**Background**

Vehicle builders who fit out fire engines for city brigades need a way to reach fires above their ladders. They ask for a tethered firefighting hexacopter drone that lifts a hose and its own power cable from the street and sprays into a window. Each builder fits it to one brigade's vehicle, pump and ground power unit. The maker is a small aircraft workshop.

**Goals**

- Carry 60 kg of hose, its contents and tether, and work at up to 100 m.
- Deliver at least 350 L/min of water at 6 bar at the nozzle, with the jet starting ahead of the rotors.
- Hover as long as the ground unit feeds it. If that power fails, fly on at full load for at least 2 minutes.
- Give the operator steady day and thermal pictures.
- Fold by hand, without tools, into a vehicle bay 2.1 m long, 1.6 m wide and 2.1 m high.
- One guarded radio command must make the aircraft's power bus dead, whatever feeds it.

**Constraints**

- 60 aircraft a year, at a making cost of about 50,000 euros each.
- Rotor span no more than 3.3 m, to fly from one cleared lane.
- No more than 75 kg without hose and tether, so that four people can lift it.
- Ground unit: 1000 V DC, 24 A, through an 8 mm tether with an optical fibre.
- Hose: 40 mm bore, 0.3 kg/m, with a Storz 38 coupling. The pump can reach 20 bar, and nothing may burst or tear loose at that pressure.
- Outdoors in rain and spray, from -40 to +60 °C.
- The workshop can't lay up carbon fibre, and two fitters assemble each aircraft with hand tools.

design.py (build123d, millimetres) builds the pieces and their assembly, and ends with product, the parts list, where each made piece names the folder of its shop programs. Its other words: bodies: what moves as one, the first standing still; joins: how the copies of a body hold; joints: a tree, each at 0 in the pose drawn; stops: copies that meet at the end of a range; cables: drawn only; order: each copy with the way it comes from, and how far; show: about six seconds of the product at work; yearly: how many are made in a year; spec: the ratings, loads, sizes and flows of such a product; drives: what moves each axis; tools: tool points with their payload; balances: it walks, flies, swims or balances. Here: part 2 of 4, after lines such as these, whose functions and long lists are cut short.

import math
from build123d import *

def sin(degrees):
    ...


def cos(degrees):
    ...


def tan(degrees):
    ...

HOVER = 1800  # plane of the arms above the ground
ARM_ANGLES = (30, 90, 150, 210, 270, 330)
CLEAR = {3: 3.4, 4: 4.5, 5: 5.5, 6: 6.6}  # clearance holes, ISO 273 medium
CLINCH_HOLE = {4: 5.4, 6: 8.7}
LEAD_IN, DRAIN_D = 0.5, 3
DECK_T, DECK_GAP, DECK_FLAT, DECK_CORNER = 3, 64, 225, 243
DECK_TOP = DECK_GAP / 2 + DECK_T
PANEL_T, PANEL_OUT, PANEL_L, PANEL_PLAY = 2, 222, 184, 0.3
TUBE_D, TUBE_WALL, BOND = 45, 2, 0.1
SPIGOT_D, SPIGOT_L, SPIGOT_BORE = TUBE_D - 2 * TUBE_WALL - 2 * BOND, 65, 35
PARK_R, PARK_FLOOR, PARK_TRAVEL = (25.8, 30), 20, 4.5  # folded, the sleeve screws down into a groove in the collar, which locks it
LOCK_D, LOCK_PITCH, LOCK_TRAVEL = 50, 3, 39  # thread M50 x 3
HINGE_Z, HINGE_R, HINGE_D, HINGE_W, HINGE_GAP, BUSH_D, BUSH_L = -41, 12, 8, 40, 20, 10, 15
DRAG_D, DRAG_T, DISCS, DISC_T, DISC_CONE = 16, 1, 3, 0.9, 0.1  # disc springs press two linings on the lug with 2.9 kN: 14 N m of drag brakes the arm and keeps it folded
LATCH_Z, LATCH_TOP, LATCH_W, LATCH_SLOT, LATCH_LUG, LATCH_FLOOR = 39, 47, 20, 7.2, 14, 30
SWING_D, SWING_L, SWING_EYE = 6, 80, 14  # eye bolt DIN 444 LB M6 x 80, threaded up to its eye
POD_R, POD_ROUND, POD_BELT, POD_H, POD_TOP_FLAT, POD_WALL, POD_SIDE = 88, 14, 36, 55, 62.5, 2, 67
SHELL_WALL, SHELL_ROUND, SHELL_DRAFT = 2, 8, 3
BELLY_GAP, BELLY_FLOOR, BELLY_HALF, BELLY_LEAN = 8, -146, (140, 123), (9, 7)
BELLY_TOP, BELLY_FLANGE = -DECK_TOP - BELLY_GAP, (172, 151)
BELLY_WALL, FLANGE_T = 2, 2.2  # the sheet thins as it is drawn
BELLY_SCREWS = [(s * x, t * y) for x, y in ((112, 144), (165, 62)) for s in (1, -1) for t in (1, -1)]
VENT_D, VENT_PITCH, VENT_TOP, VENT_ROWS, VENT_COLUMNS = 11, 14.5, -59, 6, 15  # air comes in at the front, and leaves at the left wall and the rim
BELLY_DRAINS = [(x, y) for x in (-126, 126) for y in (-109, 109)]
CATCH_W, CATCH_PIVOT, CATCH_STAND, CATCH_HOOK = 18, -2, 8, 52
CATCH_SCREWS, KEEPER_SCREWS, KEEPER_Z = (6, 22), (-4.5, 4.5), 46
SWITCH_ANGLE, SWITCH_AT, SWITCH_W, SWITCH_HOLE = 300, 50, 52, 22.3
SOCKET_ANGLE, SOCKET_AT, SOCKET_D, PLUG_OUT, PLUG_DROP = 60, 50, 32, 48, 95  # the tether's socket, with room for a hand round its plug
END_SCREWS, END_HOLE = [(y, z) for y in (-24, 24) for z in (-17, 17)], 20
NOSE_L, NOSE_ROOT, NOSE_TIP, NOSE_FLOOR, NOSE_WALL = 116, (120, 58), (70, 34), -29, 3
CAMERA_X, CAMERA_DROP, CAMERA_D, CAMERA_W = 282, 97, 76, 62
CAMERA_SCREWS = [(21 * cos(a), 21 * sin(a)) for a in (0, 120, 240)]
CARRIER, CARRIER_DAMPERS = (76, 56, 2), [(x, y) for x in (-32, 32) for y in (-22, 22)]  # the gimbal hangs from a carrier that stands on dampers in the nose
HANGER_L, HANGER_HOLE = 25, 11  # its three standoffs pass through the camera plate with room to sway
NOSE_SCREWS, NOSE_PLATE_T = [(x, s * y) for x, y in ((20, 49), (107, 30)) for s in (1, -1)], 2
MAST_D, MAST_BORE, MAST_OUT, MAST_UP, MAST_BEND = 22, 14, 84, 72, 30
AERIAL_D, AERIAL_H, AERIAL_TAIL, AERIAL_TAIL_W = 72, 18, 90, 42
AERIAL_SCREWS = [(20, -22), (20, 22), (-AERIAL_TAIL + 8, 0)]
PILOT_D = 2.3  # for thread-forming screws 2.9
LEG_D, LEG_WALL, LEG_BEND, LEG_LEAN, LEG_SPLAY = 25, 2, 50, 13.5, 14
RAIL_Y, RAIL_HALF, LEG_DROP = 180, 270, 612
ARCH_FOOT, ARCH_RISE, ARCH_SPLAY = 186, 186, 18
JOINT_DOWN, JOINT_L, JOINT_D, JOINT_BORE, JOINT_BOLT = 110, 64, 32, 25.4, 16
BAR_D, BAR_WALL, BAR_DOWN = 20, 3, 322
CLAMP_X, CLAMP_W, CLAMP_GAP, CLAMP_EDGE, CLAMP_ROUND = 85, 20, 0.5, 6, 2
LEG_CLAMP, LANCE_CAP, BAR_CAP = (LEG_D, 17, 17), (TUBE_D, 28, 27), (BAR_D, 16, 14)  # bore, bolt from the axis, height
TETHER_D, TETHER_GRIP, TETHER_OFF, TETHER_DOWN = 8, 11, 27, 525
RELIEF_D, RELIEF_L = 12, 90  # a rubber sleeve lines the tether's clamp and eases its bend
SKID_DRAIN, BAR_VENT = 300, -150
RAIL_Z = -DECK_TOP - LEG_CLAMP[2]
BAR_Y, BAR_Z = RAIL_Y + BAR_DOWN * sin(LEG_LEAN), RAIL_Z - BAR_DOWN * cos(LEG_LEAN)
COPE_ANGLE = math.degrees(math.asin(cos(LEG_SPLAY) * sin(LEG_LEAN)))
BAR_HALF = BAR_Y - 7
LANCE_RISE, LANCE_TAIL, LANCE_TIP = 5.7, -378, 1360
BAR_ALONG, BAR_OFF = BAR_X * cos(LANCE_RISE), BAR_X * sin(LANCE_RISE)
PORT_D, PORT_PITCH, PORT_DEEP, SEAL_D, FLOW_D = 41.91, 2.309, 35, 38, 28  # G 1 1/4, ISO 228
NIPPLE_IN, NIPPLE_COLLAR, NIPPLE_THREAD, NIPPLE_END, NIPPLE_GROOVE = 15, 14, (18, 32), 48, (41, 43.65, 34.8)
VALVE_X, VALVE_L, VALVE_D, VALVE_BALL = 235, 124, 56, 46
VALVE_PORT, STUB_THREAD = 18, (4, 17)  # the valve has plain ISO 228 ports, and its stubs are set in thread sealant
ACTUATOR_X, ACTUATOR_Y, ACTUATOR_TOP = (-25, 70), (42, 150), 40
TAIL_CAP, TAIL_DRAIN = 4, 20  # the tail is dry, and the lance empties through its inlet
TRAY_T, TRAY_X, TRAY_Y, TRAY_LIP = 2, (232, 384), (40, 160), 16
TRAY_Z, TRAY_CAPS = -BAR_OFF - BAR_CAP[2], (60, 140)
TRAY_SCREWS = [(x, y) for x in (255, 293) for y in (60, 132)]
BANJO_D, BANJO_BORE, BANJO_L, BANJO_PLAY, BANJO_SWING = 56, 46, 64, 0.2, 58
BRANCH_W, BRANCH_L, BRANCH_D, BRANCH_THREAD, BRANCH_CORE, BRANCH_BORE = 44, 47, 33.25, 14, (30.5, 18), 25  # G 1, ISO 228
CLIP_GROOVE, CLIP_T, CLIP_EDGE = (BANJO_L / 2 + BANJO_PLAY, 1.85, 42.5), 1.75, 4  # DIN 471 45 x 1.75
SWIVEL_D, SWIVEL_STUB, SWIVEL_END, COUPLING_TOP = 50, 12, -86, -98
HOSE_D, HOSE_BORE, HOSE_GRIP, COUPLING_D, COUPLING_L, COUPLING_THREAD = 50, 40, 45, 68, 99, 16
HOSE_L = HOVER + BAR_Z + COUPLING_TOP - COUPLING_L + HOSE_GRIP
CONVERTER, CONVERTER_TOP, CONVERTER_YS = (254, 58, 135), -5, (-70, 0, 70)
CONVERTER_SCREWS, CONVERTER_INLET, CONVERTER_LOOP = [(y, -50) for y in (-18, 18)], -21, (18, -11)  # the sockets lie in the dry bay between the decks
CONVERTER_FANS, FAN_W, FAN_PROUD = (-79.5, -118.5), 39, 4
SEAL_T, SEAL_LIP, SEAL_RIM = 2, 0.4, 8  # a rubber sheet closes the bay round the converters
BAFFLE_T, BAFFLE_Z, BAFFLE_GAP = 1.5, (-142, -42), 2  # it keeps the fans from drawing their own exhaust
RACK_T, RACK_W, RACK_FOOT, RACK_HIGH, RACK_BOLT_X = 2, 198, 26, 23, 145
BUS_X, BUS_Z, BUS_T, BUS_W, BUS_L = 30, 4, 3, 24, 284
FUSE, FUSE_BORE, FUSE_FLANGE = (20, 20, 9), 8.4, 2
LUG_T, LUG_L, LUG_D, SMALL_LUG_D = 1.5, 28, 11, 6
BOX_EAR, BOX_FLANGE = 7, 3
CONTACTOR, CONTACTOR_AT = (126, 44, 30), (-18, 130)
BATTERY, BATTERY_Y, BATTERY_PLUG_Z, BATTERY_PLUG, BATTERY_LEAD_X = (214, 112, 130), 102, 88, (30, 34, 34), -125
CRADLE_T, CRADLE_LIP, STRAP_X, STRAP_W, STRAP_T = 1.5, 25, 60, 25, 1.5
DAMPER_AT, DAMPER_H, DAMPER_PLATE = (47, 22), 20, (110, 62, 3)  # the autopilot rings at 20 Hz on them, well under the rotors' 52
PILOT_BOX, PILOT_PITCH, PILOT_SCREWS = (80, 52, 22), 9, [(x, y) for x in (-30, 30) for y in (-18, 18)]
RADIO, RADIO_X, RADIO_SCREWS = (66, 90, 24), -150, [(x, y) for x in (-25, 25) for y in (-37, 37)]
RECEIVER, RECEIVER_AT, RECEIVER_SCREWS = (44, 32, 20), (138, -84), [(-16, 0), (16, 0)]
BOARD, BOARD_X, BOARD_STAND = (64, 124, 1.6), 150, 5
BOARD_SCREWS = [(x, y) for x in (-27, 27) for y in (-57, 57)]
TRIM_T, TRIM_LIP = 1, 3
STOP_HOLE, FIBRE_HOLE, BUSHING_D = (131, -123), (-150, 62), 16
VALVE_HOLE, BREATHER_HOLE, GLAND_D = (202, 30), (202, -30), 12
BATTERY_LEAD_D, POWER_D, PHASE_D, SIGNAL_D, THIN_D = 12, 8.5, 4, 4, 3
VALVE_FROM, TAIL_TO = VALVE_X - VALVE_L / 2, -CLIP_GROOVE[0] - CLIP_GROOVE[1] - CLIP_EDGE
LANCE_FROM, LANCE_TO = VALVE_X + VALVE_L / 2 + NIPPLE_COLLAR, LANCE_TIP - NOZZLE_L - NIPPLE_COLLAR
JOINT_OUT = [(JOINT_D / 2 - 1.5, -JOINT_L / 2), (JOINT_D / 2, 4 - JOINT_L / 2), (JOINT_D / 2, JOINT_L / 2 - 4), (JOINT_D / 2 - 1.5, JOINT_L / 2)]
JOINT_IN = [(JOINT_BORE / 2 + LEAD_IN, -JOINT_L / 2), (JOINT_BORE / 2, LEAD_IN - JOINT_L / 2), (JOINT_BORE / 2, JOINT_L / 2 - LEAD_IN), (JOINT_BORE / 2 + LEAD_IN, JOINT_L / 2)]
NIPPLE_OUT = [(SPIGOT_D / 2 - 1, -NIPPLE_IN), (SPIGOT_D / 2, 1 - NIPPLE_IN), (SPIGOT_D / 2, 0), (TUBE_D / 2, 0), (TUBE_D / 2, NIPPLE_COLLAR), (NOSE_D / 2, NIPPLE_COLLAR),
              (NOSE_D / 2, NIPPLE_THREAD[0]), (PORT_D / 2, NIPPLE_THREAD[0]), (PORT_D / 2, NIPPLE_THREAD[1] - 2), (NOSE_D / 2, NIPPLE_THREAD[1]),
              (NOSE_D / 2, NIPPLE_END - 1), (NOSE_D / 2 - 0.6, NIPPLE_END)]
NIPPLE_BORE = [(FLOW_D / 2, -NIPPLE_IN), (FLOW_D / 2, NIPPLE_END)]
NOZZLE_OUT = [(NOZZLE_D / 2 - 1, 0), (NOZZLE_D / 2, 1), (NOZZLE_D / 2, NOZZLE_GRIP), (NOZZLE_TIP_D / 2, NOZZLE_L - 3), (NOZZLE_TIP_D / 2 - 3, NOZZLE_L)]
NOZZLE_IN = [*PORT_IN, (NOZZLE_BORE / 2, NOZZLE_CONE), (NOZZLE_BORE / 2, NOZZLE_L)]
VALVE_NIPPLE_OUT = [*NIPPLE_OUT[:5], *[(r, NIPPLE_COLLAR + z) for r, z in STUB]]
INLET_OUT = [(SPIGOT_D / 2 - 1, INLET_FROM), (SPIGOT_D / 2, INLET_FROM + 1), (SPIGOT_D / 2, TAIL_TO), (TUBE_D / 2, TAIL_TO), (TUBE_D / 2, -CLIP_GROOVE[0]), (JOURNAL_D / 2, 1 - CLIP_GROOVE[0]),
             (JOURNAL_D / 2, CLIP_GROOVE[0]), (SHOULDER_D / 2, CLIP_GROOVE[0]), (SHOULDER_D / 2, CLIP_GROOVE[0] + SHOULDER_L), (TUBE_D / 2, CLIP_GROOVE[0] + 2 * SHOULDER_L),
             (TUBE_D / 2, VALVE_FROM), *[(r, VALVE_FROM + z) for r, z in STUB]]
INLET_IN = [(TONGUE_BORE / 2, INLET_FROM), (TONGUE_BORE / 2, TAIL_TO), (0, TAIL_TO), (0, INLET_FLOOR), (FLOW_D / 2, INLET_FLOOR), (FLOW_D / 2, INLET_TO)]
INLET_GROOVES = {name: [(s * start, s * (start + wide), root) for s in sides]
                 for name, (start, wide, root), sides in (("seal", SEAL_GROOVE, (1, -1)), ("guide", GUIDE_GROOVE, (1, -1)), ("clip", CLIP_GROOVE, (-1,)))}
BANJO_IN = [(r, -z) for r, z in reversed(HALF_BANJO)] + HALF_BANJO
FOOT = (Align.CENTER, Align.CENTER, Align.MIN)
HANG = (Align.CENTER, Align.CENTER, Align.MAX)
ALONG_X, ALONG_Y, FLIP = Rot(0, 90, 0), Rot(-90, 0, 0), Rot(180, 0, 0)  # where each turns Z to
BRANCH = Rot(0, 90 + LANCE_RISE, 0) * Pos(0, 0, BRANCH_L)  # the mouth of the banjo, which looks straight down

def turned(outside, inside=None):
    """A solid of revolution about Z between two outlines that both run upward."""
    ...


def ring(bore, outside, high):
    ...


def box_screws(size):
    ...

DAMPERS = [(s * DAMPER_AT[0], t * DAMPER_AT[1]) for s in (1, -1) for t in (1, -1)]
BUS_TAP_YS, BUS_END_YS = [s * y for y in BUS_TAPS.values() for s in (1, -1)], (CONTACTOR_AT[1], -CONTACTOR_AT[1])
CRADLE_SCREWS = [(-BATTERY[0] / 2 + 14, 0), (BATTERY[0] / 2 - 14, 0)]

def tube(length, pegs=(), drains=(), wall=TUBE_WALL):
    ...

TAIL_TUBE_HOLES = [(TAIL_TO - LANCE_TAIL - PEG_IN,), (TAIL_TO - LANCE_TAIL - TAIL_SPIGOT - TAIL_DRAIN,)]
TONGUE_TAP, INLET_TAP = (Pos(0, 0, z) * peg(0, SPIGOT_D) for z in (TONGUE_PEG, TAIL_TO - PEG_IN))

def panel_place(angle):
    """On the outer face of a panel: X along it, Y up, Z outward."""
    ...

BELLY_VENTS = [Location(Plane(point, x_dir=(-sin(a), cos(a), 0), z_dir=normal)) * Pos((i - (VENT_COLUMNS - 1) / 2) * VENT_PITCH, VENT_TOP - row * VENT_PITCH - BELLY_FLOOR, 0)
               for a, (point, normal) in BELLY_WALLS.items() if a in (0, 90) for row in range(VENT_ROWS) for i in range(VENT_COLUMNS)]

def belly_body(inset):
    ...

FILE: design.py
def make_belly_box():
    with BuildPart() as box:
        add(belly_body(0))
        with BuildSketch(Plane.XY.offset(BELLY_TOP)):
            Rectangle(2 * BELLY_FLANGE[0], 2 * BELLY_FLANGE[1])
            with Locations(*BELLY_SCREWS):
                Circle(CLEAR[5] / 2, mode=Mode.SUBTRACT)  # room for the plastic to grow
        extrude(amount=-FLANGE_T)
        flange = box.faces().filter_by(Plane.XY).filter_by_position(Axis.Z, BELLY_TOP - FLANGE_T - 0.1, BELLY_TOP - 1)[0]
        fillet(flange.inner_wires().sort_by(SortBy.LENGTH)[-1].edges(), 2.5)
        add(belly_body(BELLY_WALL), mode=Mode.SUBTRACT)
        split(bisect_by=Plane.XY.offset(BELLY_TOP), keep=Keep.BOTTOM)
        with Locations(*BELLY_VENTS):
            Cylinder(VENT_D / 2, 10, mode=Mode.SUBTRACT)
        with Locations(*[(x, y, BELLY_FLOOR) for x, y in BELLY_DRAINS]):
            Cylinder(CLEAR[5] / 2, 10, mode=Mode.SUBTRACT)
    return box.part


def nose_body(inset):
    with BuildPart() as body:
        for x, (wide, high) in ((inset, NOSE_ROOT), (NOSE_L - inset, NOSE_TIP)):
            with BuildSketch(Plane.YZ.offset(x)) as row:
                with Locations((0, NOSE_FLOOR - inset)):
                    Rectangle(wide - 2 * inset, high, align=(Align.CENTER, Align.MIN))
                chamfer([v for v in row.vertices() if v.Y > NOSE_FLOOR + 10], 14 - inset / 2)
        loft(ruled=True)
    return body.part


def make_nose():
    with BuildPart() as nose:
        add(nose_body(0))
        add(nose_body(NOSE_WALL), mode=Mode.SUBTRACT)
        with Locations(Plane.YZ):
            with Locations(*END_SCREWS):
                Cylinder(4, 11, align=FOOT)
                Cylinder(PILOT_D / 2, 9, align=FOOT, mode=Mode.SUBTRACT)
            Cylinder(END_HOLE / 2 - 0.3, PANEL_T + 1.5, align=HANG)  # a spigot locates it and lines the cable hole, where the leads lie in sealant
            Cylinder(MAST_BORE / 2, 9, mode=Mode.SUBTRACT)
        with Locations(*[(x, y, NOSE_FLOOR) for x, y in NOSE_SCREWS]):
            Cylinder(5, 11, align=FOOT)
            Cylinder(PILOT_D / 2, 9, align=FOOT, mode=Mode.SUBTRACT)
    return nose.part


def make_camera_plate():
    root, tip = NOSE_ROOT[0] / 2, NOSE_TIP[0] / 2
    with BuildPart() as plate:
        with BuildSketch() as outline:
            Polygon((0.3, -root), (NOSE_L, -tip), (NOSE_L, tip), (0.3, root), align=None)
            fillet(outline.vertices(), 2)
            with Locations(*NOSE_SCREWS, *[(CAMERA_X - PANEL_OUT + x, y) for x, y in CARRIER_DAMPERS]):
                Circle(CLEAR[3] / 2, mode=Mode.SUBTRACT)
            with Locations((CAMERA_X - PANEL_OUT, 0)):
                Circle(END_HOLE / 2, mode=Mode.SUBTRACT)
                with Locations(*CAMERA_SCREWS):
                    Circle(HANGER_HOLE / 2, mode=Mode.SUBTRACT)
        extrude(amount=NOSE_PLATE_T)
    return plate.part


def make_camera_carrier():
    with BuildPart() as carrier:
        with BuildSketch():
            RectangleRounded(*CARRIER[:2], 6)
            Circle(END_HOLE / 2, mode=Mode.SUBTRACT)
            with Locations(*CARRIER_DAMPERS, *CAMERA_SCREWS):
                Circle(CLEAR[3] / 2, mode=Mode.SUBTRACT)
        extrude(amount=CARRIER[2])
    return carrier.part


def aerial_outline(inset):
    with BuildSketch() as outline:
        Circle(AERIAL_D / 2 - inset)
        RectangleRounded(AERIAL_TAIL - inset, AERIAL_TAIL_W - 2 * inset, 7 - inset, align=(Align.MAX, Align.CENTER))
    return outline.sketch


def make_antenna_mast():
    head = Plane.XY.offset(MAST_UP).shift_origin((-MAST_OUT, 0, MAST_UP))
    with BuildPart() as mast:
        with BuildSketch(Plane.YZ):
            RectangleRounded(60, 46, 6)
        extrude(amount=-9)
        with BuildSketch(head):
            add(aerial_outline(0))
        extrude(amount=AERIAL_H)
        chamfer(mast.faces().filter_by(Axis.Z).filter_by_position(Axis.Z, MAST_UP - 1, MAST_UP + 1).edges(), 1.5)
        with BuildSketch(head.offset(NOSE_WALL)):
            add(aerial_outline(POD_WALL))
            with Locations(*AERIAL_SCREWS):
                Circle(4, mode=Mode.SUBTRACT)
        extrude(amount=AERIAL_H, mode=Mode.SUBTRACT)
        for d, mode, top in ((MAST_D, Mode.ADD, MAST_UP + 1), (MAST_BORE, Mode.SUBTRACT, MAST_UP + 5)):
            with BuildLine() as path:
                FilletPolyline((0, 0, 0), (-MAST_OUT, 0, 0), (-MAST_OUT, 0, top), radius=MAST_BEND)
            with BuildSketch(Plane.YZ):
                Circle(d / 2)
            sweep(path=path.line, mode=mode)
        with Locations(head.offset(AERIAL_H)):
            with Locations(*AERIAL_SCREWS):
                Hole(PILOT_D / 2, 11)
        with Locations(Plane.YZ):
            with Locations(*END_SCREWS):
                Hole(PILOT_D / 2, 9)
            add(ring(MAST_BORE, END_HOLE - 0.6, PANEL_T + 1.5))
    return mast.part


def make_antenna_lid():
    with BuildPart() as lid:
        with BuildSketch():
            add(aerial_outline(0))
        extrude(amount=NOSE_WALL)
        chamfer(lid.edges().group_by(Axis.Z)[-1], 1.5)
        with Locations(*AERIAL_SCREWS):
            Hole(CLEAR[3] / 2)
    return lid.part


# ---------------------------------------------------------------- landing gear
def on_leg(along, side=1):
    """The point of a leg that lies so far along it from the corner of the top rail."""
    return side * (RAIL_HALF + along * sin(LEG_SPLAY)), -along * cos(LEG_SPLAY)


def leg_place(along, side):
    """Z up the leg, X fore or aft away from the body."""
    return Location(Plane((*on_leg(along, side), 0), x_dir=(side * cos(LEG_SPLAY), sin(LEG_SPLAY), 0), z_dir=(-side * sin(LEG_SPLAY), cos(LEG_SPLAY), 0)))


ARCH_TOP = ARCH_FOOT - ARCH_RISE * tan(ARCH_SPLAY)
HALF_FRAME = [on_leg(JOINT_DOWN), on_leg(LEG_DROP / cos(LEG_SPLAY)), (ARCH_FOOT, -LEG_DROP), (ARCH_TOP, ARCH_RISE - LEG_DROP)]
FRAME_PATH = HALF_FRAME + [(-x, y) for x, y in reversed(HALF_FRAME)]
BOW_PATH = [on_leg(JOINT_DOWN), on_leg(0), on_leg(0, -1), on_leg(JOINT_DOWN, -1)]
FRAME_HOLES, BOW_HOLES = ([leg_place(JOINT_DOWN + d, side) * ALONG_X for side in (1, -1)] for d in (JOINT_BOLT, -JOINT_BOLT))
SKID_DRAINS = [Pos(x, -LEG_DROP - LEG_D / 2, 0) * ALONG_Y * FLIP for x in (SKID_DRAIN, -SKID_DRAIN)]


def bent_tube(points, holes, drains=()):
    with BuildPart() as piece:
        with BuildLine() as path:
            FilletPolyline(*points, radius=LEG_BEND)
        with BuildSketch(leg_place(JOINT_DOWN, 1)):
            Circle(LEG_D / 2)
            Circle(LEG_D / 2 - LEG_WALL, mode=Mode.SUBTRACT)
        sweep(path=path.line)
        with Locations(*holes):
            Cylinder(CLEAR[6] / 2, JOINT_D, mode=Mode.SUBTRACT)
        for drain in drains:
            with Locations(drain):
                Hole(DRAIN_D / 2, 2 * LEG_WALL)
    return piece.part


def make_landing_frame():
    return bent_tube(FRAME_PATH, FRAME_HOLES, SKID_DRAINS)


def make_landing_bow():
    return bent_tube(BOW_PATH, BOW_HOLES)


def make_leg_sleeve():
    with BuildPart() as sleeve:
        add(turned(JOINT_OUT, JOINT_IN))
        with Locations(*[Pos(0, 0, z) * ALONG_X for z in (-JOINT_BOLT, JOINT_BOLT)]):
            Hole(CLEAR[6] / 2)
    return sleeve.part


def make_cross_bar():
    with BuildPart() as bar:
        with BuildSketch(Plane.YZ):
            Circle(BAR_D / 2)
            Circle(BAR_D / 2 - BAR_WALL, mode=Mode.SUBTRACT)
        extrude(amount=BAR_HALF, both=True)
        with Locations(*[Pos(s * BAR_Y, 0, 0) * Rot(0, -s * COPE_ANGLE, 0) for s in (1, -1)]):  # coped to the legs
            Cylinder(LEG_D / 2, 60, mode=Mode.SUBTRACT)
        with Locations(Pos(BAR_VENT, 0, -BAR_D / 2) * FLIP):  # lets the air out as it is welded shut
            Hole(DRAIN_D / 2, 2 * BAR_WALL)
    return bar.part


def clamp_half(bore, bolt, high, cable=None, hole=CLEAR[5]):
    """Half of a tube clamp about Z; its back looks to +Y. cable: how far out a second groove grips the tether."""
    far = cable + TETHER_GRIP / 2 + 3 if cable else bolt + CLAMP_EDGE
    with BuildPart() as half:
        with BuildSketch() as outline:
            with Locations((-bolt - CLAMP_EDGE, CLAMP_GAP)):
                Rectangle(bolt + CLAMP_EDGE + far, high - CLAMP_GAP, align=Align.MIN)
            fillet(outline.vertices().group_by(Axis.Y)[-1], CLAMP_ROUND - 0.5)
            Circle(bore / 2, mode=Mode.SUBTRACT)
            if cable:
                with Locations((cable, 0)):
                    Circle(TETHER_GRIP / 2, mode=Mode.SUBTRACT)
        extrude(amount=CLAMP_W / 2, both=True)
        with Locations(*[Pos(x, 0, 0) * ALONG_Y for x in (-bolt, bolt)]):
            Hole(hole / 2)
    return half.part


def make_leg_cap():
    return clamp_half(*LEG_CLAMP)


def make_leg_saddle():
    return clamp_half(*LEG_CLAMP, hole=5)


def make_tether_clamp():
    return clamp_half(*LEG_CLAMP, TETHER_OFF)


def make_tether_cap():
    return clamp_half(*LEG_CLAMP, TETHER_OFF, hole=5)


def make_lance_cap():
    return clamp_half(*LANCE_CAP)


def make_bar_cap():
    return clamp_half(*BAR_CAP)


# ---------------------------------------------------------------- lance and hose joint
SADDLE_THREAD = 11


def make_lance_saddle():
    with BuildPart() as saddle:
        with Locations((0, 0, -BAR_OFF / 2)):
            Box(2 * (BAR_CAP[1] + CLAMP_EDGE), 2 * (LANCE_CAP[1] + CLAMP_EDGE), BAR_OFF - 2 * CLAMP_GAP)
        with Locations(ALONG_X):
            Hole(TUBE_D / 2)
        with Locations(Pos(0, 0, -BAR_OFF) * ALONG_Y):
            Hole(BAR_D / 2)
        with Locations(*[(0, y, -CLAMP_GAP) for y in (-LANCE_CAP[1], LANCE_CAP[1])]):
            Hole(5 / 2, SADDLE_THREAD)
        with Locations((-BAR_CAP[1], 0), (BAR_CAP[1], 0)):
            Hole(5 / 2)
    return saddle.part


def make_tail_tube():
    return tube(TAIL_TO - LANCE_TAIL, *TAIL_TUBE_HOLES)


def make_lance_tube():
    return tube(LANCE_TO - LANCE_FROM)


def make_pipe_nipple():
    start, end, root = NIPPLE_GROOVE
    with BuildPart() as nipple:
        add(turned(NIPPLE_OUT, NIPPLE_BORE))
        with Locations((0, 0, start)):
            add(ring(root, TUBE_D, end - start), mode=Mode.SUBTRACT)
    return nipple.part


def make_valve_nipple():
    return turned(VALVE_NIPPLE_OUT, [(FLOW_D / 2, -NIPPLE_IN), (FLOW_D / 2, NIPPLE_COLLAR + STUB_THREAD[1])])


def make_tail_plug():
    """Three ribs grip the raw bore of the tube."""
    inside = TUBE_D / 2 - TUBE_WALL
    ribs = [corner for z in (3, 7, 11) for corner in ((inside - 0.5, z), (inside + 0.5, z), (inside + 0.5, z + 1), (inside - 0.5, z + 2.5))]
    return turned([(TUBE_D / 2 - 1, -TAIL_CAP), (TUBE_D / 2, 1 - TAIL_CAP), (TUBE_D / 2, 0), (inside - 0.5, 0), *ribs, (inside - 0.5, 14)],
                  [(0, -TAIL_CAP), (0, -1), (inside - 3.5, -1), (inside - 3.5, 14)])


def make_nozzle():
    return turned(NOZZLE_OUT, NOZZLE_IN)


def make_inlet_pipe():
    """One piece from the tail tube to the valve, so that no weld lies where the hose hangs."""
    with BuildPart() as pipe:
        with BuildSketch(Plane.XZ):
            Polygon(*INLET_OUT, *reversed(INLET_IN), align=None)
            for start, end, root in (groove for some in INLET_GROOVES.values() for groove in some):
                with Locations((root / 2, min(start, end))):
                    Rectangle(TUBE_D, abs(end - start), align=Align.MIN, mode=Mode.SUBTRACT)
        revolve(axis=Axis.Z)
        with Locations(ALONG_X):
            Cylinder(BRANCH_BORE / 2, TUBE_D, align=FOOT, mode=Mode.SUBTRACT)
        with Locations(INLET_TAP):
            Hole(4 / 2, SPIGOT_D / 2)
    return pipe.part


def banjo_section():
    with BuildSketch() as section:
        Circle(BANJO_D / 2)
        Rectangle(BRANCH_L + 4, BRANCH_W, align=(Align.MIN, Align.CENTER))
        fillet([v for v in section.vertices() if 0 < v.X < BANJO_D / 2], 12)
    return section.sketch


def make_banjo():
    with BuildPart() as banjo:
        extrude(banjo_section(), amount=BANJO_L / 2, both=True)
        split(bisect_by=Plane(BRANCH), keep=Keep.BOTTOM)
        add(turned(BANJO_IN), mode=Mode.SUBTRACT)
        with Locations(BRANCH):
            for d, deep in ((BRANCH_D, BRANCH_THREAD), BRANCH_CORE, (BRANCH_BORE, BRANCH_L)):
                Hole(d / 2, deep)
    return banjo.part


def make_circlip():
    inner = CLIP_GROOVE[2] / 2
    with BuildPart() as clip:
        with BuildSketch():
            with Locations((-1, 0)):
                Circle(inner + 3.7)
            Rectangle(inner + 6, 15.6, align=(Align.MIN, Align.CENTER))
            Circle(inner, mode=Mode.SUBTRACT)
            Rectangle(2 * inner, 5.6, align=(Align.MIN, Align.CENTER), mode=Mode.SUBTRACT)
            with Locations((inner + 2.8, 5.3), (inner + 2.8, -5.3)):
                Circle(1.25, mode=Mode.SUBTRACT)
        extrude(amount=CLIP_T)
    return clip.part


SWIVEL_RACE = (-78, -64)  # the collar that its balls carry


def make_swivel_body():
    low, high = SWIVEL_RACE
    with BuildPart() as body:
        add(turned([(SWIVEL_D / 2 - 2, SWIVEL_END), (SWIVEL_D / 2, SWIVEL_END + 2), (SWIVEL_D / 2, -BRANCH_L - 11), (20, -BRANCH_L - 8), (20, -BRANCH_L), (BRANCH_D / 2, -BRANCH_L), (BRANCH_D / 2, SWIVEL_STUB - BRANCH_L)],
                   [(17.05, SWIVEL_END), (17.05, low - 0.05), (20.05, low - 0.05), (20.05, high + 0.05), (BRANCH_BORE / 2, high + 0.05), (BRANCH_BORE / 2, SWIVEL_STUB - BRANCH_L)]))
        with Locations((0, 0, -BRANCH_L - 8)):
            add(nut(BRANCH_BORE, 41, 8))
    return body.part


def make_swivel_spindle():
    low, high = SWIVEL_RACE
    tip = COUPLING_TOP - COUPLING_THREAD
    with BuildPart() as spindle:
        add(turned([(BRANCH_D / 2, tip), (BRANCH_D / 2, COUPLING_TOP), (17, COUPLING_TOP), (17, low), (20, low), (20, high)], [(BRANCH_BORE / 2, tip), (BRANCH_BORE / 2, high)]))
        with Locations((0, 0, COUPLING_TOP)):
            add(nut(BRANCH_BORE, 41, SWIVEL_END - COUPLING_TOP - 2))
    return spindle.part


def channel(length, width, thick, lip):
    """Sheet with both ends bent up at one thickness of radius; length is taken inside the lips, and the underside lies on z = 0."""
    with BuildPart() as piece:
        with BuildSketch(Plane.XZ):
            RectangleRounded(length + 2 * thick, 4 * lip, 2 * thick, align=(Align.CENTER, Align.MIN))
            with Locations((0, thick)):
                RectangleRounded(length, 4 * lip, thick, align=(Align.CENTER, Align.MIN), mode=Mode.SUBTRACT)
        extrude(amount=width / 2, both=True)
        split(bisect_by=Plane.XY.offset(lip), keep=Keep.BOTTOM)
    return piece.part


TRAY_MID = (sum(TRAY_X) / 2, sum(TRAY_Y) / 2)
TRAY_BOLTS = [(BAR_ALONG + d, y) for y in TRAY_CAPS for d in (-BAR_CAP[1], BAR_CAP[1])]
TRAY_HOLES = [(x - TRAY_MID[0], TRAY_MID[1] - y) for x, y in TRAY_SCREWS + TRAY_BOLTS]


def make_valve_tray():
    with BuildPart() as tray:
        add(channel(TRAY_X[1] - TRAY_X[0], TRAY_Y[1] - TRAY_Y[0], TRAY_T, TRAY_LIP))
        with Locations(*TRAY_HOLES):
            Hole(CLEAR[5] / 2)
    return tray.part


def make_valve_body():
    with BuildPart() as body:
        with BuildSketch(Plane.YZ):
            RegularPolygon(25, 8, major_radius=False, rotation=22.5)
        extrude(amount=VALVE_L / 2, both=True)
        with Locations(ALONG_X):
            Cylinder(VALVE_D / 2, VALVE_BALL + 10)
        with Locations(ALONG_Y):
            Cylinder(16, ACTUATOR_Y[0], align=FOOT)
            Cylinder(5.03, ACTUATOR_Y[0], align=FOOT, mode=Mode.SUBTRACT)
        with Locations(*[Rot(0, 0, a) * Pos(-VALVE_L / 2, 0, 0) * ALONG_X for a in (0, 180)]):
            add(turned([(PORT_D / 2, 0), (PORT_D / 2, VALVE_PORT), (FLOW_D / 2, VALVE_PORT), (FLOW_D / 2, VALVE_L / 2)]), mode=Mode.SUBTRACT)
        Sphere(VALVE_BALL / 2 + 0.03, mode=Mode.SUBTRACT)
    return body.part


def make_valve_ball():
    with BuildPart() as ball:
        Sphere(VALVE_BALL / 2)
        with Locations(ALONG_Y):
            Cylinder(5, ACTUATOR_Y[0] + 12, align=FOOT)
        with Locations(ALONG_X):
            Hole(FLOW_D / 2)
    return ball.part


def make_valve_actuator():
    with BuildPart() as case:
        with Locations((ACTUATOR_X[0], ACTUATOR_Y[0], TRAY_Z)):
            Box(ACTUATOR_X[1] - ACTUATOR_X[0], ACTUATOR_Y[1] - ACTUATOR_Y[0], ACTUATOR_TOP - TRAY_Z, align=Align.MIN)
        fillet(case.edges().filter_by(Axis.Y), 9)
        chamfer(case.edges().group_by(Axis.Y)[-1], 4)
        with Locations((sum(ACTUATOR_X) / 2, sum(ACTUATOR_Y) / 2, ACTUATOR_TOP)):
            Cylinder(8, 14, align=FOOT)  # cable gland
        with Locations(ALONG_Y):
            Cylinder(5.03, ACTUATOR_Y[0] + 12.1, align=FOOT, mode=Mode.SUBTRACT)
        with Locations(*[Pos(x - VALVE_X, y, TRAY_Z) * FLIP for x, y in TRAY_SCREWS]):
            Hole(5 / 2, 12)
    return case.part


def make_hose_coupling():
    """Storz pair with a G 1 socket on top and a 40 mm hose tail under its ferrule."""
    end, claw = -COUPLING_L, COUPLING_D / 2
    with BuildPart() as coupling:
        add(turned([(HOSE_D / 2 + 1, end), (HOSE_D / 2 + 3, end + 2), (HOSE_D / 2 + 3, end + 8), (HOSE_D / 2 + 1.5, end + 10), (HOSE_D / 2 + 1.5, -38),
                    (claw - 3, -34), (claw - 3, -23), (claw - 5, -22), (claw - 3, -21), (claw - 3, -11), (22, -8), (22, 0)],
                   [(17, end), (17, -36), (BRANCH_BORE / 2, -22), (BRANCH_BORE / 2, -COUPLING_THREAD), (BRANCH_D / 2, -COUPLING_THREAD), (BRANCH_D / 2, 0)]))
        with Locations((0, 0, -16), (0, 0, -28)):
            with PolarLocations(claw - 2, 6):
                Box(4, 5, 8)
        with Locations((0, 0, end)):
            add(ring(HOSE_BORE, HOSE_D, HOSE_GRIP), mode=Mode.SUBTRACT)
    return coupling.part


def make_hose():
    return ring(HOSE_BORE, HOSE_D, HOSE_L)


# ---------------------------------------------------------------- power and avionics
def make_converter():
    long, wide, high = CONVERTER
    with BuildPart() as case:
        with Locations((0, 0, CONVERTER_TOP)):
            Box(long, wide, high, align=HANG)
            with Locations((-BUS_X, 0), (BUS_X, 0)):
                Cylinder(8, BUS_Z - CONVERTER_TOP, align=FOOT)
        with BuildSketch(Plane.YZ):  # fins
            with Locations((0, CONVERTER_TOP - high / 2 - 10)):
                with GridLocations(wide, 14, 2, 7):
                    Rectangle(12, 9)
        extrude(amount=long, both=True, mode=Mode.SUBTRACT)
        with Locations(*[Pos(long / 2, 0, z) * ALONG_X for z in CONVERTER_FANS]):  # two fans at the front blow along the fins
            Box(FAN_W, FAN_W, FAN_PROUD, align=FOOT)
            with Locations((0, 0, FAN_PROUD - 12)):
                add(ring(18, FAN_W - 3, 12), mode=Mode.SUBTRACT)
        for d, y, z in ((12, 0, CONVERTER_INLET), *[(8, s * CONVERTER_LOOP[0], CONVERTER_LOOP[1]) for s in (1, -1)]):  # keyed sockets
            with Locations(Pos(long / 2, y, z) * ALONG_X):
                Hole(d / 2, 2)
        with Locations((-BUS_X, 0, BUS_Z), (BUS_X, 0, BUS_Z)):
            Hole(6 / 2, 12)
        with Locations(*[Rot(0, 0, a) * Pos(long / 2, y, z) * ALONG_X for a in (0, 180) for y, z in CONVERTER_SCREWS]):
            Hole(4 / 2, 10)
    return case.part


RACK_HOLES = [(at + y, -z - DECK_TOP) for at in CONVERTER_YS for y, z in CONVERTER_SCREWS]


def make_converter_rail():
    with BuildPart() as rail:
        with BuildSketch(Plane.XZ):
            RectangleRounded(100, 100, 2 * RACK_T, align=Align.MIN)
            with Locations((RACK_T, RACK_T)):
                RectangleRounded(100, 100, RACK_T, align=Align.MIN, mode=Mode.SUBTRACT)
            Rectangle(RACK_FOOT, RACK_HIGH, align=Align.MIN, mode=Mode.INTERSECT)
        extrude(amount=RACK_W / 2, both=True)
        with Locations(*[(RACK_BOLT_X - CONVERTER[0] / 2, y) for y in CONVERTER_YS], *[Pos(0, y, z) * ALONG_X for y, z in RACK_HOLES]):
            Hole(CLEAR[4] / 2)
    return rail.part


def make_converter_seal():
    with BuildPart() as seal:
        with BuildSketch():
            RectangleRounded(CONVERTER[0] + 2 * SEAL_RIM, RACK_W + 2 * SEAL_RIM, 5)
            with Locations(*[(0, y) for y in CONVERTER_YS]):
                Rectangle(CONVERTER[0] - 2 * SEAL_LIP, CONVERTER[1] - 2 * SEAL_LIP, mode=Mode.SUBTRACT)
        extrude(amount=SEAL_T)
    return seal.part


def make_air_baffle():
    """Lies flat: X across the aircraft, Y up."""
    side = [(BELLY_HALF[1] + (z - BELLY_FLOOR) * tan(BELLY_LEAN[1]) - BELLY_WALL - BAFFLE_GAP, z) for z in BAFFLE_Z]
    with BuildPart() as baffle:
        with BuildSketch() as outline:
            Polygon(*side, *[(-y, z) for y, z in reversed(side)], align=None)
            fillet(outline.vertices(), SHELL_ROUND)
            with Locations(*[(y, sum(CONVERTER_FANS) / 2) for y in CONVERTER_YS]):
                RectangleRounded(FAN_W + 2, 2 * FAN_W + 2, 1, mode=Mode.SUBTRACT)
            with Locations(*[(at + y, z) for at in CONVERTER_YS for y, z in CONVERTER_SCREWS]):
                Circle(CLEAR[4] / 2, mode=Mode.SUBTRACT)
        extrude(amount=BAFFLE_T)
    return baffle.part


def make_bus_bar():
    with BuildPart() as bar:
        with BuildSketch():
            RectangleRounded(BUS_W, BUS_L, 5)
            with Locations(*[(0, y) for y in CONVERTER_YS]):
                Circle(CLEAR[6] / 2, mode=Mode.SUBTRACT)
            with Locations(*[(0, y) for y in BUS_END_YS]):
                Circle(CLEAR[6] / 2 + 0.7, mode=Mode.SUBTRACT)
            with Locations(*[(0, y) for y in BUS_TAP_YS]):
                Circle(CLINCH_HOLE[6] / 2, mode=Mode.SUBTRACT)
        extrude(amount=BUS_T)
    return bar.part


def make_arm_fuse():
    with BuildPart() as fuse:
        Box(*FUSE, align=FOOT)
        chamfer(fuse.edges().filter_by(Axis.Z), 2)
        Hole(FUSE_BORE / 2)
    return fuse.part


def make_fuse_bush():
    """Keeps the screw clear of lug and fuse, so that all current passes the fuse."""
    return turned([(FUSE_BORE / 2 - 0.1, -FUSE[2]), (FUSE_BORE / 2 - 0.1, 0), (6.5, 0), (6.5, FUSE_FLANGE)], [(3.1, -FUSE[2]), (3.1, FUSE_FLANGE)])


def cable_lug(barrel, eye=6.4):
    with BuildPart() as lug:
        with BuildSketch():
            Circle(eye / 2 + 3.3)
            Rectangle(14, 9, align=(Align.MIN, Align.CENTER))
            Circle(eye / 2, mode=Mode.SUBTRACT)
        extrude(amount=LUG_T)
        with BuildSketch(Plane.YZ.offset(LUG_L)):
            with Locations((0, barrel / 2 + 0.1)):
                Circle(barrel / 2)
        extrude(amount=13 - LUG_L)
    return lug.part


def edge_trim(wide, long):
    """A rubber channel round a window of the upper deck."""
    with BuildPart() as trim:
        with BuildSketch(Plane.XY.offset(-TRIM_T)):
            SlotOverall(long + 2 * TRIM_LIP, wide + 2 * TRIM_LIP, rotation=90)
            SlotOverall(long - 2 * TRIM_T, wide - 2 * TRIM_T, rotation=90, mode=Mode.SUBTRACT)
        extrude(amount=DECK_T + 2 * TRIM_T)
        with BuildSketch():
            Rectangle(2 * wide, 2 * long)
            SlotOverall(long, wide, rotation=90, mode=Mode.SUBTRACT)
        extrude(amount=DECK_T, mode=Mode.SUBTRACT)
    return trim.part


def flanged_box(size):
    with BuildPart() as box:
        Box(*size, align=FOOT)
        chamfer(box.edges().group_by(Axis.Z)[-1], 2)
        Box(size[0] + 2 * BOX_EAR + 10, 14, BOX_FLANGE, align=FOOT)
        with Locations(*box_screws(size)):
            Hole(CLEAR[4] / 2)
    return box.part


CONTACTOR_POLES, CONTACTOR_TOP = [(x - CONTACTOR_AT[0], 0) for x in (-BUS_X, BUS_X)], BUS_Z + DECK_GAP / 2


def make_contactor():
    with BuildPart() as case:
        add(flanged_box(CONTACTOR))
        with Locations(*CONTACTOR_POLES):
            Cylinder(8, CONTACTOR_TOP, align=FOOT)
            with Locations((0, 0, CONTACTOR_TOP)):
                Hole(6 / 2, 12)
    return case.part

def make_stop_receiver():
    with BuildPart() as case:
        Box(*RECEIVER, align=FOOT)
        fillet(case.edges().filter_by(Axis.Z), 4)
        with Locations((-12, 0, RECEIVER[2])):
            Cylinder(4, 60, align=FOOT)  # aerial
        with Locations(*[Pos(x, y) * FLIP for x, y in RECEIVER_SCREWS]):
            Hole(3 / 2, 8)
    return case.part


SOCKET_BACK, SOCKET_NOSE = -24, (30, 18)


def make_tether_socket():
    nose, front = SOCKET_NOSE
    return turned([(12, SOCKET_BACK), (12, -14), (SOCKET_D / 2, -14), (SOCKET_D / 2, 0), (19, 0), (19, 3), (nose / 2, 3), (nose / 2, front)])


def make_tether_plug():
    """An elbow: it goes on along Z, and its cord leaves toward -Y."""
    nose, front = SOCKET_NOSE
    with BuildPart() as plug:
        add(turned([(20, 6), (20, 30), (15, 32), (15, PLUG_OUT + 12), (12, PLUG_OUT + 15)], [(nose / 2, 6), (nose / 2, front), (0, front), (0, PLUG_OUT + 15)]))
        with Locations(Pos(0, 0, PLUG_OUT) * ALONG_Y):
            add(turned([(5.5, -PLUG_DROP), (8, -62), (13, -56), (13, 0)]))
    return plug.part


def make_bend_relief():
    tip, half = TETHER_D / 2 + 0.8, RELIEF_L / 2
    return turned([(tip, -half), (RELIEF_D / 2, -CLAMP_W / 2 - 2), (RELIEF_D / 2, CLAMP_W / 2 + 2), (tip, half)], [(TETHER_D / 2, -half), (TETHER_D / 2, half)])


def make_earth_band():
    """Strip 0.6 thick, with a cage for its screw and the lead."""
    with BuildPart() as band:
        with BuildSketch(Plane.XZ):
            Rectangle(14, BAR_D + 2, align=(Align.CENTER, Align.MIN))
            Rectangle(12.8, BAR_D + 1.4, align=(Align.CENTER, Align.MIN), mode=Mode.SUBTRACT)
            Circle(BAR_D / 2 + 0.6)
            Circle(BAR_D / 2, mode=Mode.SUBTRACT)
        extrude(amount=9, both=True)
    return band.part


BATTERY_SOCKET = Pos(-BATTERY[0] / 2, 0, BATTERY_PLUG_Z) * Rot(0, -90, 0)


def make_battery():
    with BuildPart() as pack:
        Box(*BATTERY, align=FOOT)
        fillet(pack.edges(), 3)
        with Locations(BATTERY_SOCKET):
            add(battery_key(), mode=Mode.SUBTRACT)
    return pack.part


def battery_key(grip=0):
    with BuildPart() as key:
        Box(14 + grip, 28 + grip, 12, align=HANG)
        chamfer(key.edges().filter_by(Axis.Z).group_by(Axis.X)[-1], 5)
    return key.part


def make_battery_plug():
    deep, wide, high = BATTERY_PLUG
    with BuildPart() as plug:
        Box(high, wide, deep, align=FOOT)
        fillet(plug.edges().filter_by(Axis.Z), 4)
        add(battery_key(0.05))
    return plug.part


CRADLE_PAD = 5  # foam under the pack, clear of the screw heads


def make_battery_cradle():
    with BuildPart() as cradle:
        add(channel(BATTERY[0] + 1, BATTERY[1] - 1, CRADLE_T, CRADLE_LIP))
        with Locations(*CRADLE_SCREWS):
            Hole(CLEAR[4] / 2)
    return cradle.part


def make_battery_pad():
    with BuildPart() as pad:
        with BuildSketch():
            RectangleRounded(BATTERY[0] - 44, BATTERY[1] - 6, 5)
        extrude(amount=CRADLE_PAD)
    return pad.part


def make_battery_strap():
    high = DECK_T + CRADLE_T + CRADLE_PAD + BATTERY[2]
    with BuildPart() as strap:
        with BuildSketch(Plane.YZ):
            with Locations((0, high / 2)):
                RectangleRounded(BATTERY[1] + 2 * STRAP_T, high + 2 * STRAP_T, 2)
                Rectangle(BATTERY[1], high, mode=Mode.SUBTRACT)
        extrude(amount=STRAP_W / 2, both=True)
    return strap.part


def make_damper_plate():
    with BuildPart() as plate:
        with BuildSketch():
            RectangleRounded(*DAMPER_PLATE[:2], 8)
            Circle(15, mode=Mode.SUBTRACT)
            with Locations(*DAMPERS, *PILOT_SCREWS):
                Circle(CLEAR[3] / 2, mode=Mode.SUBTRACT)
        extrude(amount=DAMPER_PLATE[2])
    return plate.part


def make_damper():
    """A thin-walled silicone ball between two tapped caps."""
    return turned([(5, 0), (5, 4), (5, DAMPER_H - 4, 6.5), (5, DAMPER_H)],
                  [(1.5, 0), (1.5, 6.5), (6, 6.5), (6, DAMPER_H - 6.5), (1.5, DAMPER_H - 6.5), (1.5, DAMPER_H)])


def make_flight_controller():
    with BuildPart() as case:
        Box(*PILOT_BOX, align=FOOT)
        chamfer(case.edges().filter_by(Axis.Z), 4)
        chamfer(case.edges().group_by(Axis.Z)[-1], 1.5)
        with Locations((0, 0, PILOT_BOX[2] / 2)):
            with GridLocations(PILOT_BOX[0], PILOT_PITCH, 2, 5):
                Box(4, PILOT_PITCH - 1.5, 10)  # keyed sockets
        with Locations(*[Pos(x, y) * FLIP for x, y in PILOT_SCREWS]):
            Hole(3 / 2, 8)
    return case.part


def make_radio():
    with BuildPart() as case:
        Box(*RADIO, align=FOOT)
        fillet(case.edges().filter_by(Axis.Z), 5)
        with Locations((0, 0, RADIO[2])):
            Box(42, 42, 8, align=FOOT)
            with Locations((0, 0, 1)):
                add(ring(16, 38, 8), mode=Mode.SUBTRACT)  # fan
            with Locations((20, -36), (20, 36)):
                Cylinder(4, 80, align=FOOT)  # aerials
        with Locations(*[Pos(x, y) * FLIP for x, y in RADIO_SCREWS]):
            Hole(3 / 2, 8)
    return case.part


def make_hub_board():
    with BuildPart() as board:
        with BuildSketch():
            RectangleRounded(*BOARD[:2], 3)
            with Locations(*BOARD_SCREWS):
                Circle(3.2 / 2, mode=Mode.SUBTRACT)
        extrude(amount=BOARD[2])
    return board.part


def make_satellite_receiver():
    with BuildPart() as module:
        Box(36, 30, 5, align=FOOT)
        Box(25, 25, 12, align=FOOT)
    return module.part


# ---------------------------------------------------------------- camera, latches and switch
def make_gimbal_base():
    with BuildPart() as base:
        add(turned([(27, -34), (34, -27), (34, 0)], [(10.05, -34), (10.05, -24), (14.05, -24), (14.05, -19.9), (0, -19.9), (0, 0)]))
        with Locations(*CAMERA_SCREWS):
            Hole(3 / 2, 8)
    return base.part


def make_gimbal_yoke():
    with BuildPart() as yoke:
        add(turned([(27, -44), (27, -34.05), (10, -34.05), (10, -23.95), (14, -23.95), (14, -20)]))
        with BuildSketch(Plane.YZ):
            with Locations((0, -42)):
                RectangleRounded(CAMERA_W + 22, 120, 16, align=(Align.CENTER, Align.MAX))
            with Locations((0, -52)):
                RectangleRounded(CAMERA_W + 0.2, 120, 6, align=(Align.CENTER, Align.MAX), mode=Mode.SUBTRACT)
        extrude(amount=19, both=True)
        split(bisect_by=Plane.XY.offset(-CAMERA_DROP))
        with Locations(*[Pos(0, s * (CAMERA_W / 2 + 0.1), -CAMERA_DROP) * Rot(-s * 90, 0, 0) for s in (1, -1)]):
            Cylinder(21, 12, align=FOOT)
            Cylinder(6.05, 8, align=FOOT, mode=Mode.SUBTRACT)
    return yoke.part


def make_camera():
    with BuildPart() as camera:
        with Locations(ALONG_Y):
            Cylinder(CAMERA_D / 2, CAMERA_W)
        fillet(camera.edges().filter_by(GeomType.CIRCLE), 14)
        with Locations(ALONG_Y):
            Cylinder(6, CAMERA_W + 14)
        with BuildSketch(Plane.YZ.offset(CAMERA_D / 2 - 10)):  # zoom, thermal and ranging windows
            with Locations((-9, 0)):
                Circle(12)
            with Locations((13, 8), (13, -8)):
                Circle(6)
        extrude(amount=12, mode=Mode.SUBTRACT)
    return camera.part


def make_latch_base():
    with BuildPart() as base:
        with Locations((0, CATCH_PIVOT - 4, 0)):
            Box(CATCH_W - 4.2, 34, 6, align=(Align.CENTER, Align.MIN, Align.MIN))
        with Locations(Pos(0, CATCH_PIVOT, CATCH_STAND) * ALONG_X):
            Cylinder(3.5, CATCH_W - 4.2)
            Cylinder(1.5, CATCH_W)
        with Locations(*[Pos(0, z) * FLIP for z in CATCH_SCREWS]):
            Hole(3 / 2, 5.5)
    return base.part


def make_latch_lever():
    with BuildPart() as lever:
        with BuildSketch(Plane.YZ):
            Polygon((CATCH_PIVOT - 4, 4), (CATCH_HOOK + 3, 4), (CATCH_HOOK + 3, 11), (CATCH_HOOK - 2, 14), (CATCH_PIVOT - 4, 14), align=None)
        extrude(amount=CATCH_W / 2, both=True)
        with Locations((0, CATCH_HOOK, 0)):
            Box(CATCH_W - 4, 80, 12.5, align=(Align.CENTER, Align.MAX, Align.MIN), mode=Mode.SUBTRACT)
        with Locations(Pos(0, CATCH_PIVOT, CATCH_STAND) * ALONG_X):
            Hole(1.53)
    return lever.part


def make_latch_keeper():
    with BuildPart() as keeper:
        Box(CATCH_W - 4.4, 8, 6.5, align=FOOT)
        with Locations(Pos(0, CATCH_HOOK - KEEPER_Z - 3, CATCH_STAND) * ALONG_X):
            Cylinder(2.6, CATCH_W - 4.4)
        with Locations(*[Pos(x, 0) * FLIP for x in KEEPER_SCREWS]):
            Hole(3 / 2, 5.5)
    return keeper.part


def make_switch_body():
    with BuildPart() as body:
        with BuildSketch():
            RectangleRounded(SWITCH_W, SWITCH_W, 8)
        extrude(amount=10)
        Cylinder(22 / 2, 26, align=HANG)
        with Locations((0, 0, 10)):
            Hole(4.03, 12)
    return body.part


def make_switch_knob():
    with BuildPart() as knob:
        add(turned([(4, -1.9), (4, 10.05), (21, 10.05), (20, 17)]))
        with BuildSketch(Plane.XY.offset(17)):
            SlotOverall(38, 12, rotation=90)
        extrude(amount=14)
    return knob.part


# ---------------------------------------------------------------- standard parts
HEADS = {"ISO4762": {3: (5.5, 3), 4: (7, 4), 5: (8.5, 5), 6: (10, 6)}, "ISO7380": {3: (5.7, 1.65), 4: (7.6, 2.2), 5: (9.5, 2.75), 6: (10.5, 3.3)}}
KEYS = {"ISO4762": {3: 2.5, 4: 3, 5: 4, 6: 5}, "ISO7380": {3: 2, 4: 2.5, 5: 3, 6: 4}}
LOCK_NUTS = {5: (8, 6.2), 6: (10, 7)}
CLINCH_NUTS = {4: (7.9, 2), 6: (11, 4)}


def make_screw(standard, d, length):
    across, high = HEADS[standard][d]
    crown = [(across / 2, high - d / 12), (across / 2 - d / 12, high)] if standard == "ISO4762" else [(across / 2, 0.15 * high), (0.4 * across, 0.6 * high), (0.26 * across, high)]
    with BuildPart() as screw:
        add(turned([(d / 2, -length), (d / 2, 0), (across / 2, 0), *crown]))
        with BuildSketch(Plane.XY.offset(high)):
            RegularPolygon(KEYS[standard][d] / 2, 6, major_radius=False)
        extrude(amount=-0.55 * high, mode=Mode.SUBTRACT)
    return screw.part


def make_tapping_screw():
    return turned([(1.45, -9.5), (1.45, 0), (2.8, 0), (2.8, 1.4), (1.6, 2.2)])


def nut(d, flats, high):
    with BuildPart() as piece:
        with BuildSketch():
            RegularPolygon(flats / 2, 6, major_radius=False)
        extrude(amount=high)
        Hole(d / 2)
    return piece.part


def make_lock_nut(d):
    flats, high = LOCK_NUTS[d]
    with BuildPart() as piece:
        add(nut(d, flats, 0.76 * high))
        add(ring(d, flats - 0.5, high))
    return piece.part


def make_clinch_nut(d):
    across, high = CLINCH_NUTS[d]
    return turned([(CLINCH_HOLE[d] / 2, -0.9), (CLINCH_HOLE[d] / 2, 0), (across / 2, 0), (across / 2, high)], [(d / 2, -0.9), (d / 2, high)])


def make_pin(d, length):
    return turned([(d / 2, 0), (d / 2, length)])


def make_o_ring(bore, cord):
    with BuildPart() as seal:
        Torus((bore + cord) / 2, cord / 2)
    return seal.part


SHOULDER_SCREWS = {HINGE_D: (HINGE_W + 0.2, 6, 11, 13, 5.5), SWING_D: (LATCH_W + 0.2, 5, 9.5, 10, 4.5)}  # ISO 7379: shoulder, thread, its length, head


def shoulder_screw(d):
    long, m, tip, across, high = SHOULDER_SCREWS[d]
    with BuildPart() as screw:
        add(turned([(m / 2, -long - tip), (m / 2, -long), (d / 2 - 0.02, -long), (d / 2 - 0.02, 0), (across / 2, 0), (across / 2, high)]))
        with BuildSketch(Plane.XY.offset(high)):
            RegularPolygon(d / 4, 6, major_radius=False)
        extrude(amount=-0.55 * high, mode=Mode.SUBTRACT)
    return screw.part


def make_disc_spring():
    """As pressed: its cone is 0.35 high when free."""
    return turned([(DRAG_D / 2, 0), (DRAG_D / 2, DISC_T)], [(HINGE_D / 2 + 0.1, DISC_CONE), (HINGE_D / 2 + 0.1, DISC_CONE + DISC_T)])


def make_belly_standoff():
    with BuildPart() as standoff:
        add(nut(4, 7, BELLY_GAP))
        with Locations((0, 0, BELLY_GAP - 1.5)):
            Cylinder(2, 9.5, align=FOOT)
    return standoff.part


def make_camera_standoff():
    with BuildPart() as standoff:
        with BuildSketch():
            RegularPolygon(5.5 / 2, 6, major_radius=False)
        extrude(amount=HANGER_L)
        Cylinder(3 / 2, 6, align=HANG)
        with Locations((0, 0, HANGER_L)):
            Hole(3 / 2, 7)
    return standoff.part


def make_gland():
    with BuildPart() as gland:
        add(turned([(GLAND_D / 2, -8), (GLAND_D / 2, 5.5), (8.4, 5.5), (8.4, 16), (6, 22)], [(SIGNAL_D / 2 + 0.1, -8), (SIGNAL_D / 2 + 0.1, 22)]))
        add(nut(GLAND_D - 1, 15, 3.5))
    return gland.part


def make_breather():
    return turned([(GLAND_D / 2, -8), (GLAND_D / 2, 0), (8.5, 0), (8.5, 4), (6.5, 6)])


def make_swing_bolt():
    with BuildPart() as bolt:
        with Locations(ALONG_X):
            Cylinder(SWING_D / 2, SWING_L, align=FOOT)
        with Locations(ALONG_Y):
            Cylinder(SWING_EYE / 2, LATCH_SLOT - 0.2)
            Hole(SWING_D / 2 + 0.03)
    return bolt.part


def make_thumb_nut():
    return turned([(6, 0), (6, 10), (12, 10), (12, 15)], [(3, 0), (3, 15)])


def make_eye_nut():
    with BuildPart() as eye:
        Cylinder(8.5, 8.5, align=FOOT)
        with Locations(Pos(0, 0, 20) * ALONG_Y):
            Torus(11, 3)
        Cylinder(3, 8.5, align=FOOT, mode=Mode.SUBTRACT)
    return eye.part


def make_snap_bushing():
    r = BUSHING_D / 2
    with BuildPart() as bushing:
        add(turned([(r - 0.4, -DECK_T - 4), (r + 0.4, -DECK_T - 0.5), (r + 0.4, -DECK_T), (r, -DECK_T), (r, 0), (r + 1.5, 0), (r + 1.5, 1.2)], [(r - 1.2, -DECK_T - 4), (r - 1.2, 1.2)]))
        with PolarLocations(r, 4):
            Box(4, 1, 20, align=HANG, mode=Mode.SUBTRACT)
    return bushing.part


def cable_tie(cable):
    with BuildPart() as tie:
        with BuildSketch():
            for grow, mode in ((1.2, Mode.ADD), (0, Mode.SUBTRACT)):
                with BuildSketch(mode=Mode.PRIVATE) as loop:
                    Circle(LEG_D / 2 + grow)
                    with Locations(((LEG_D + cable) / 2 + 0.2, 0)):
                        Circle(cable / 2 + 0.2 + grow)
                    make_hull()
                add(loop.sketch, mode=mode)
        extrude(amount=3.8, both=True)
    return tie.part


# ---------------------------------------------------------------- where each copy goes, and in which order
AIR = Pos(0, 0, HOVER)
UP, DOWN, OUT, IN, LEFT, RIGHT = (0, 0, 1), (0, 0, -1), (1, 0, 0), (-1, 0, 0), (0, 1, 0), (0, -1, 0)
PLACES, BODIES, JOINS, JOINTS, STOPS, DRIVES, CABLES, ORDER = {}, {"frame": []}, [], [], [], [], [], []


def point(place, *local):
    return [round(v, 3) for v in (place * Pos(*local)).position]


def way(place, local):
    return [round(v, 5) for v in (place * Pos(*local)).position - place.position]


def at(place, spots, z=0):
    return [place * Pos(x, y, z) for x, y in spots]


def under(place, spots, z=0):
    return [spot * FLIP for spot in at(place, spots, z)]


def copy(piece, place, body="frame"):
    PLACES.setdefault(piece, []).append(place)
    name = f"{piece}-{len(PLACES[piece])}"
    BODIES.setdefault(body, []).append(name)
    return name


def step(steps, names, place, local, travel, **more):
    steps.append({"put": names, "from": way(place, local), "travel": travel, **more})


def fit(steps, piece, places, local=UP, travel=50, body="frame", join=None, **more):
    """Copies of a piece, each put in from its own direction local. join: (other copy, kind)."""
    names, batches = [copy(piece, place, body) for place in places], {}
    for name, place in zip(names, places):
        batches.setdefault(tuple(way(place, local)), []).append(name)
        if join:
            JOINS.append([name, *join])
    steps += [{"put": batch, "from": list(direction), "travel": travel, **more} for direction, batch in batches.items()]
    return names


def group(steps, name, inner, place, local, travel, **more):
    """Steps that are done on the bench, and the step that brings the result in."""
    steps.append({"group": name, "steps": inner})
    step(steps, ["@" + name], place, local, travel, **more)


def joint(name, kind, on, place, axis, span=None, **more):
    JOINTS.append({"name": name, "type": kind, "on": on, "moves": name, "at": point(place, 0, 0, 0), "axis": way(place, axis), **({"range": span} if span else {}), **more})


def route(d, finish, *legs, radius=0):
    """A cable along legs (body, place, points), its corners rounded to a little over three diameters or to radius.

    A point with three more numbers is passed in that direction.
    """
    corners = [(body, Vector(point(place, *p[:3]))) for body, place, points in legs for p in points]
    headings = [p[3:] and Vector(way(place, p[3:])) for _, place, points in legs for p in points]
    runs = [b[1] - a[1] for a, b in zip(corners, corners[1:])]
    through = [(*corners[0], runs[0])]
    for (body, corner), heading, before, after in zip(corners[1:], headings[1:], runs, runs[1:]):
        if isinstance(heading, Vector):
            before = after = heading
        back = max(radius, 3.25 * d) * tan(before.get_angle(after) / 2)
        through += [(body, corner - before.normalized() * back, before), (body, corner + after.normalized() * back, after)] if back > 0.5 else [(body, corner, after)]
    through.append((*corners[-1], runs[-1]))
    CABLES.append({"d": d, "finish": finish, "through": [[body, [round(v, 2) for v in p], [round(v, 4) for v in u.normalized()]] for body, p, u in through]})


def cap(d, length):
    return f"Cap screw M{d}x{length} thread lock"


def button(d, length):
    return f"Button screw M{d}x{length} thread lock"


ARMS = {a: AIR * Rot(0, 0, a) for a in ARM_ANGLES}
BOWS = [AIR * Rot(0, 0, a) * Pos(0, RAIL_Y, RAIL_Z) * Rot(90 + LEG_LEAN, 0, 0) for a in (0, 180)]
LANCE = AIR * Pos(0, 0, BAR_Z) * Rot(0, -LANCE_RISE, 0)
PLUMB = Pos(LANCE.position)
ACROSS = Location(Plane.YZ)  # stands a clamp about X, its back up
SOCKET = AIR * panel_place(SOCKET_ANGLE) * Pos(SOCKET_AT, 0, 0)
UNLOCKED, PARKED = (360 * travel / LOCK_PITCH for travel in (LOCK_TRAVEL, LOCK_TRAVEL - PARK_TRAVEL))
NUT_EASED, SWING_OPEN = 1080, 180
FLOOR, PACK_Z = -DECK_GAP / 2, DECK_TOP + CRADLE_T + CRADLE_PAD
HOSE_END = COUPLING_TOP - COUPLING_L + HOSE_GRIP - HOSE_L
ROTORS = []


def both_sides(spot):
    return [(spot[0], s * spot[1]) for s in (1, -1)]
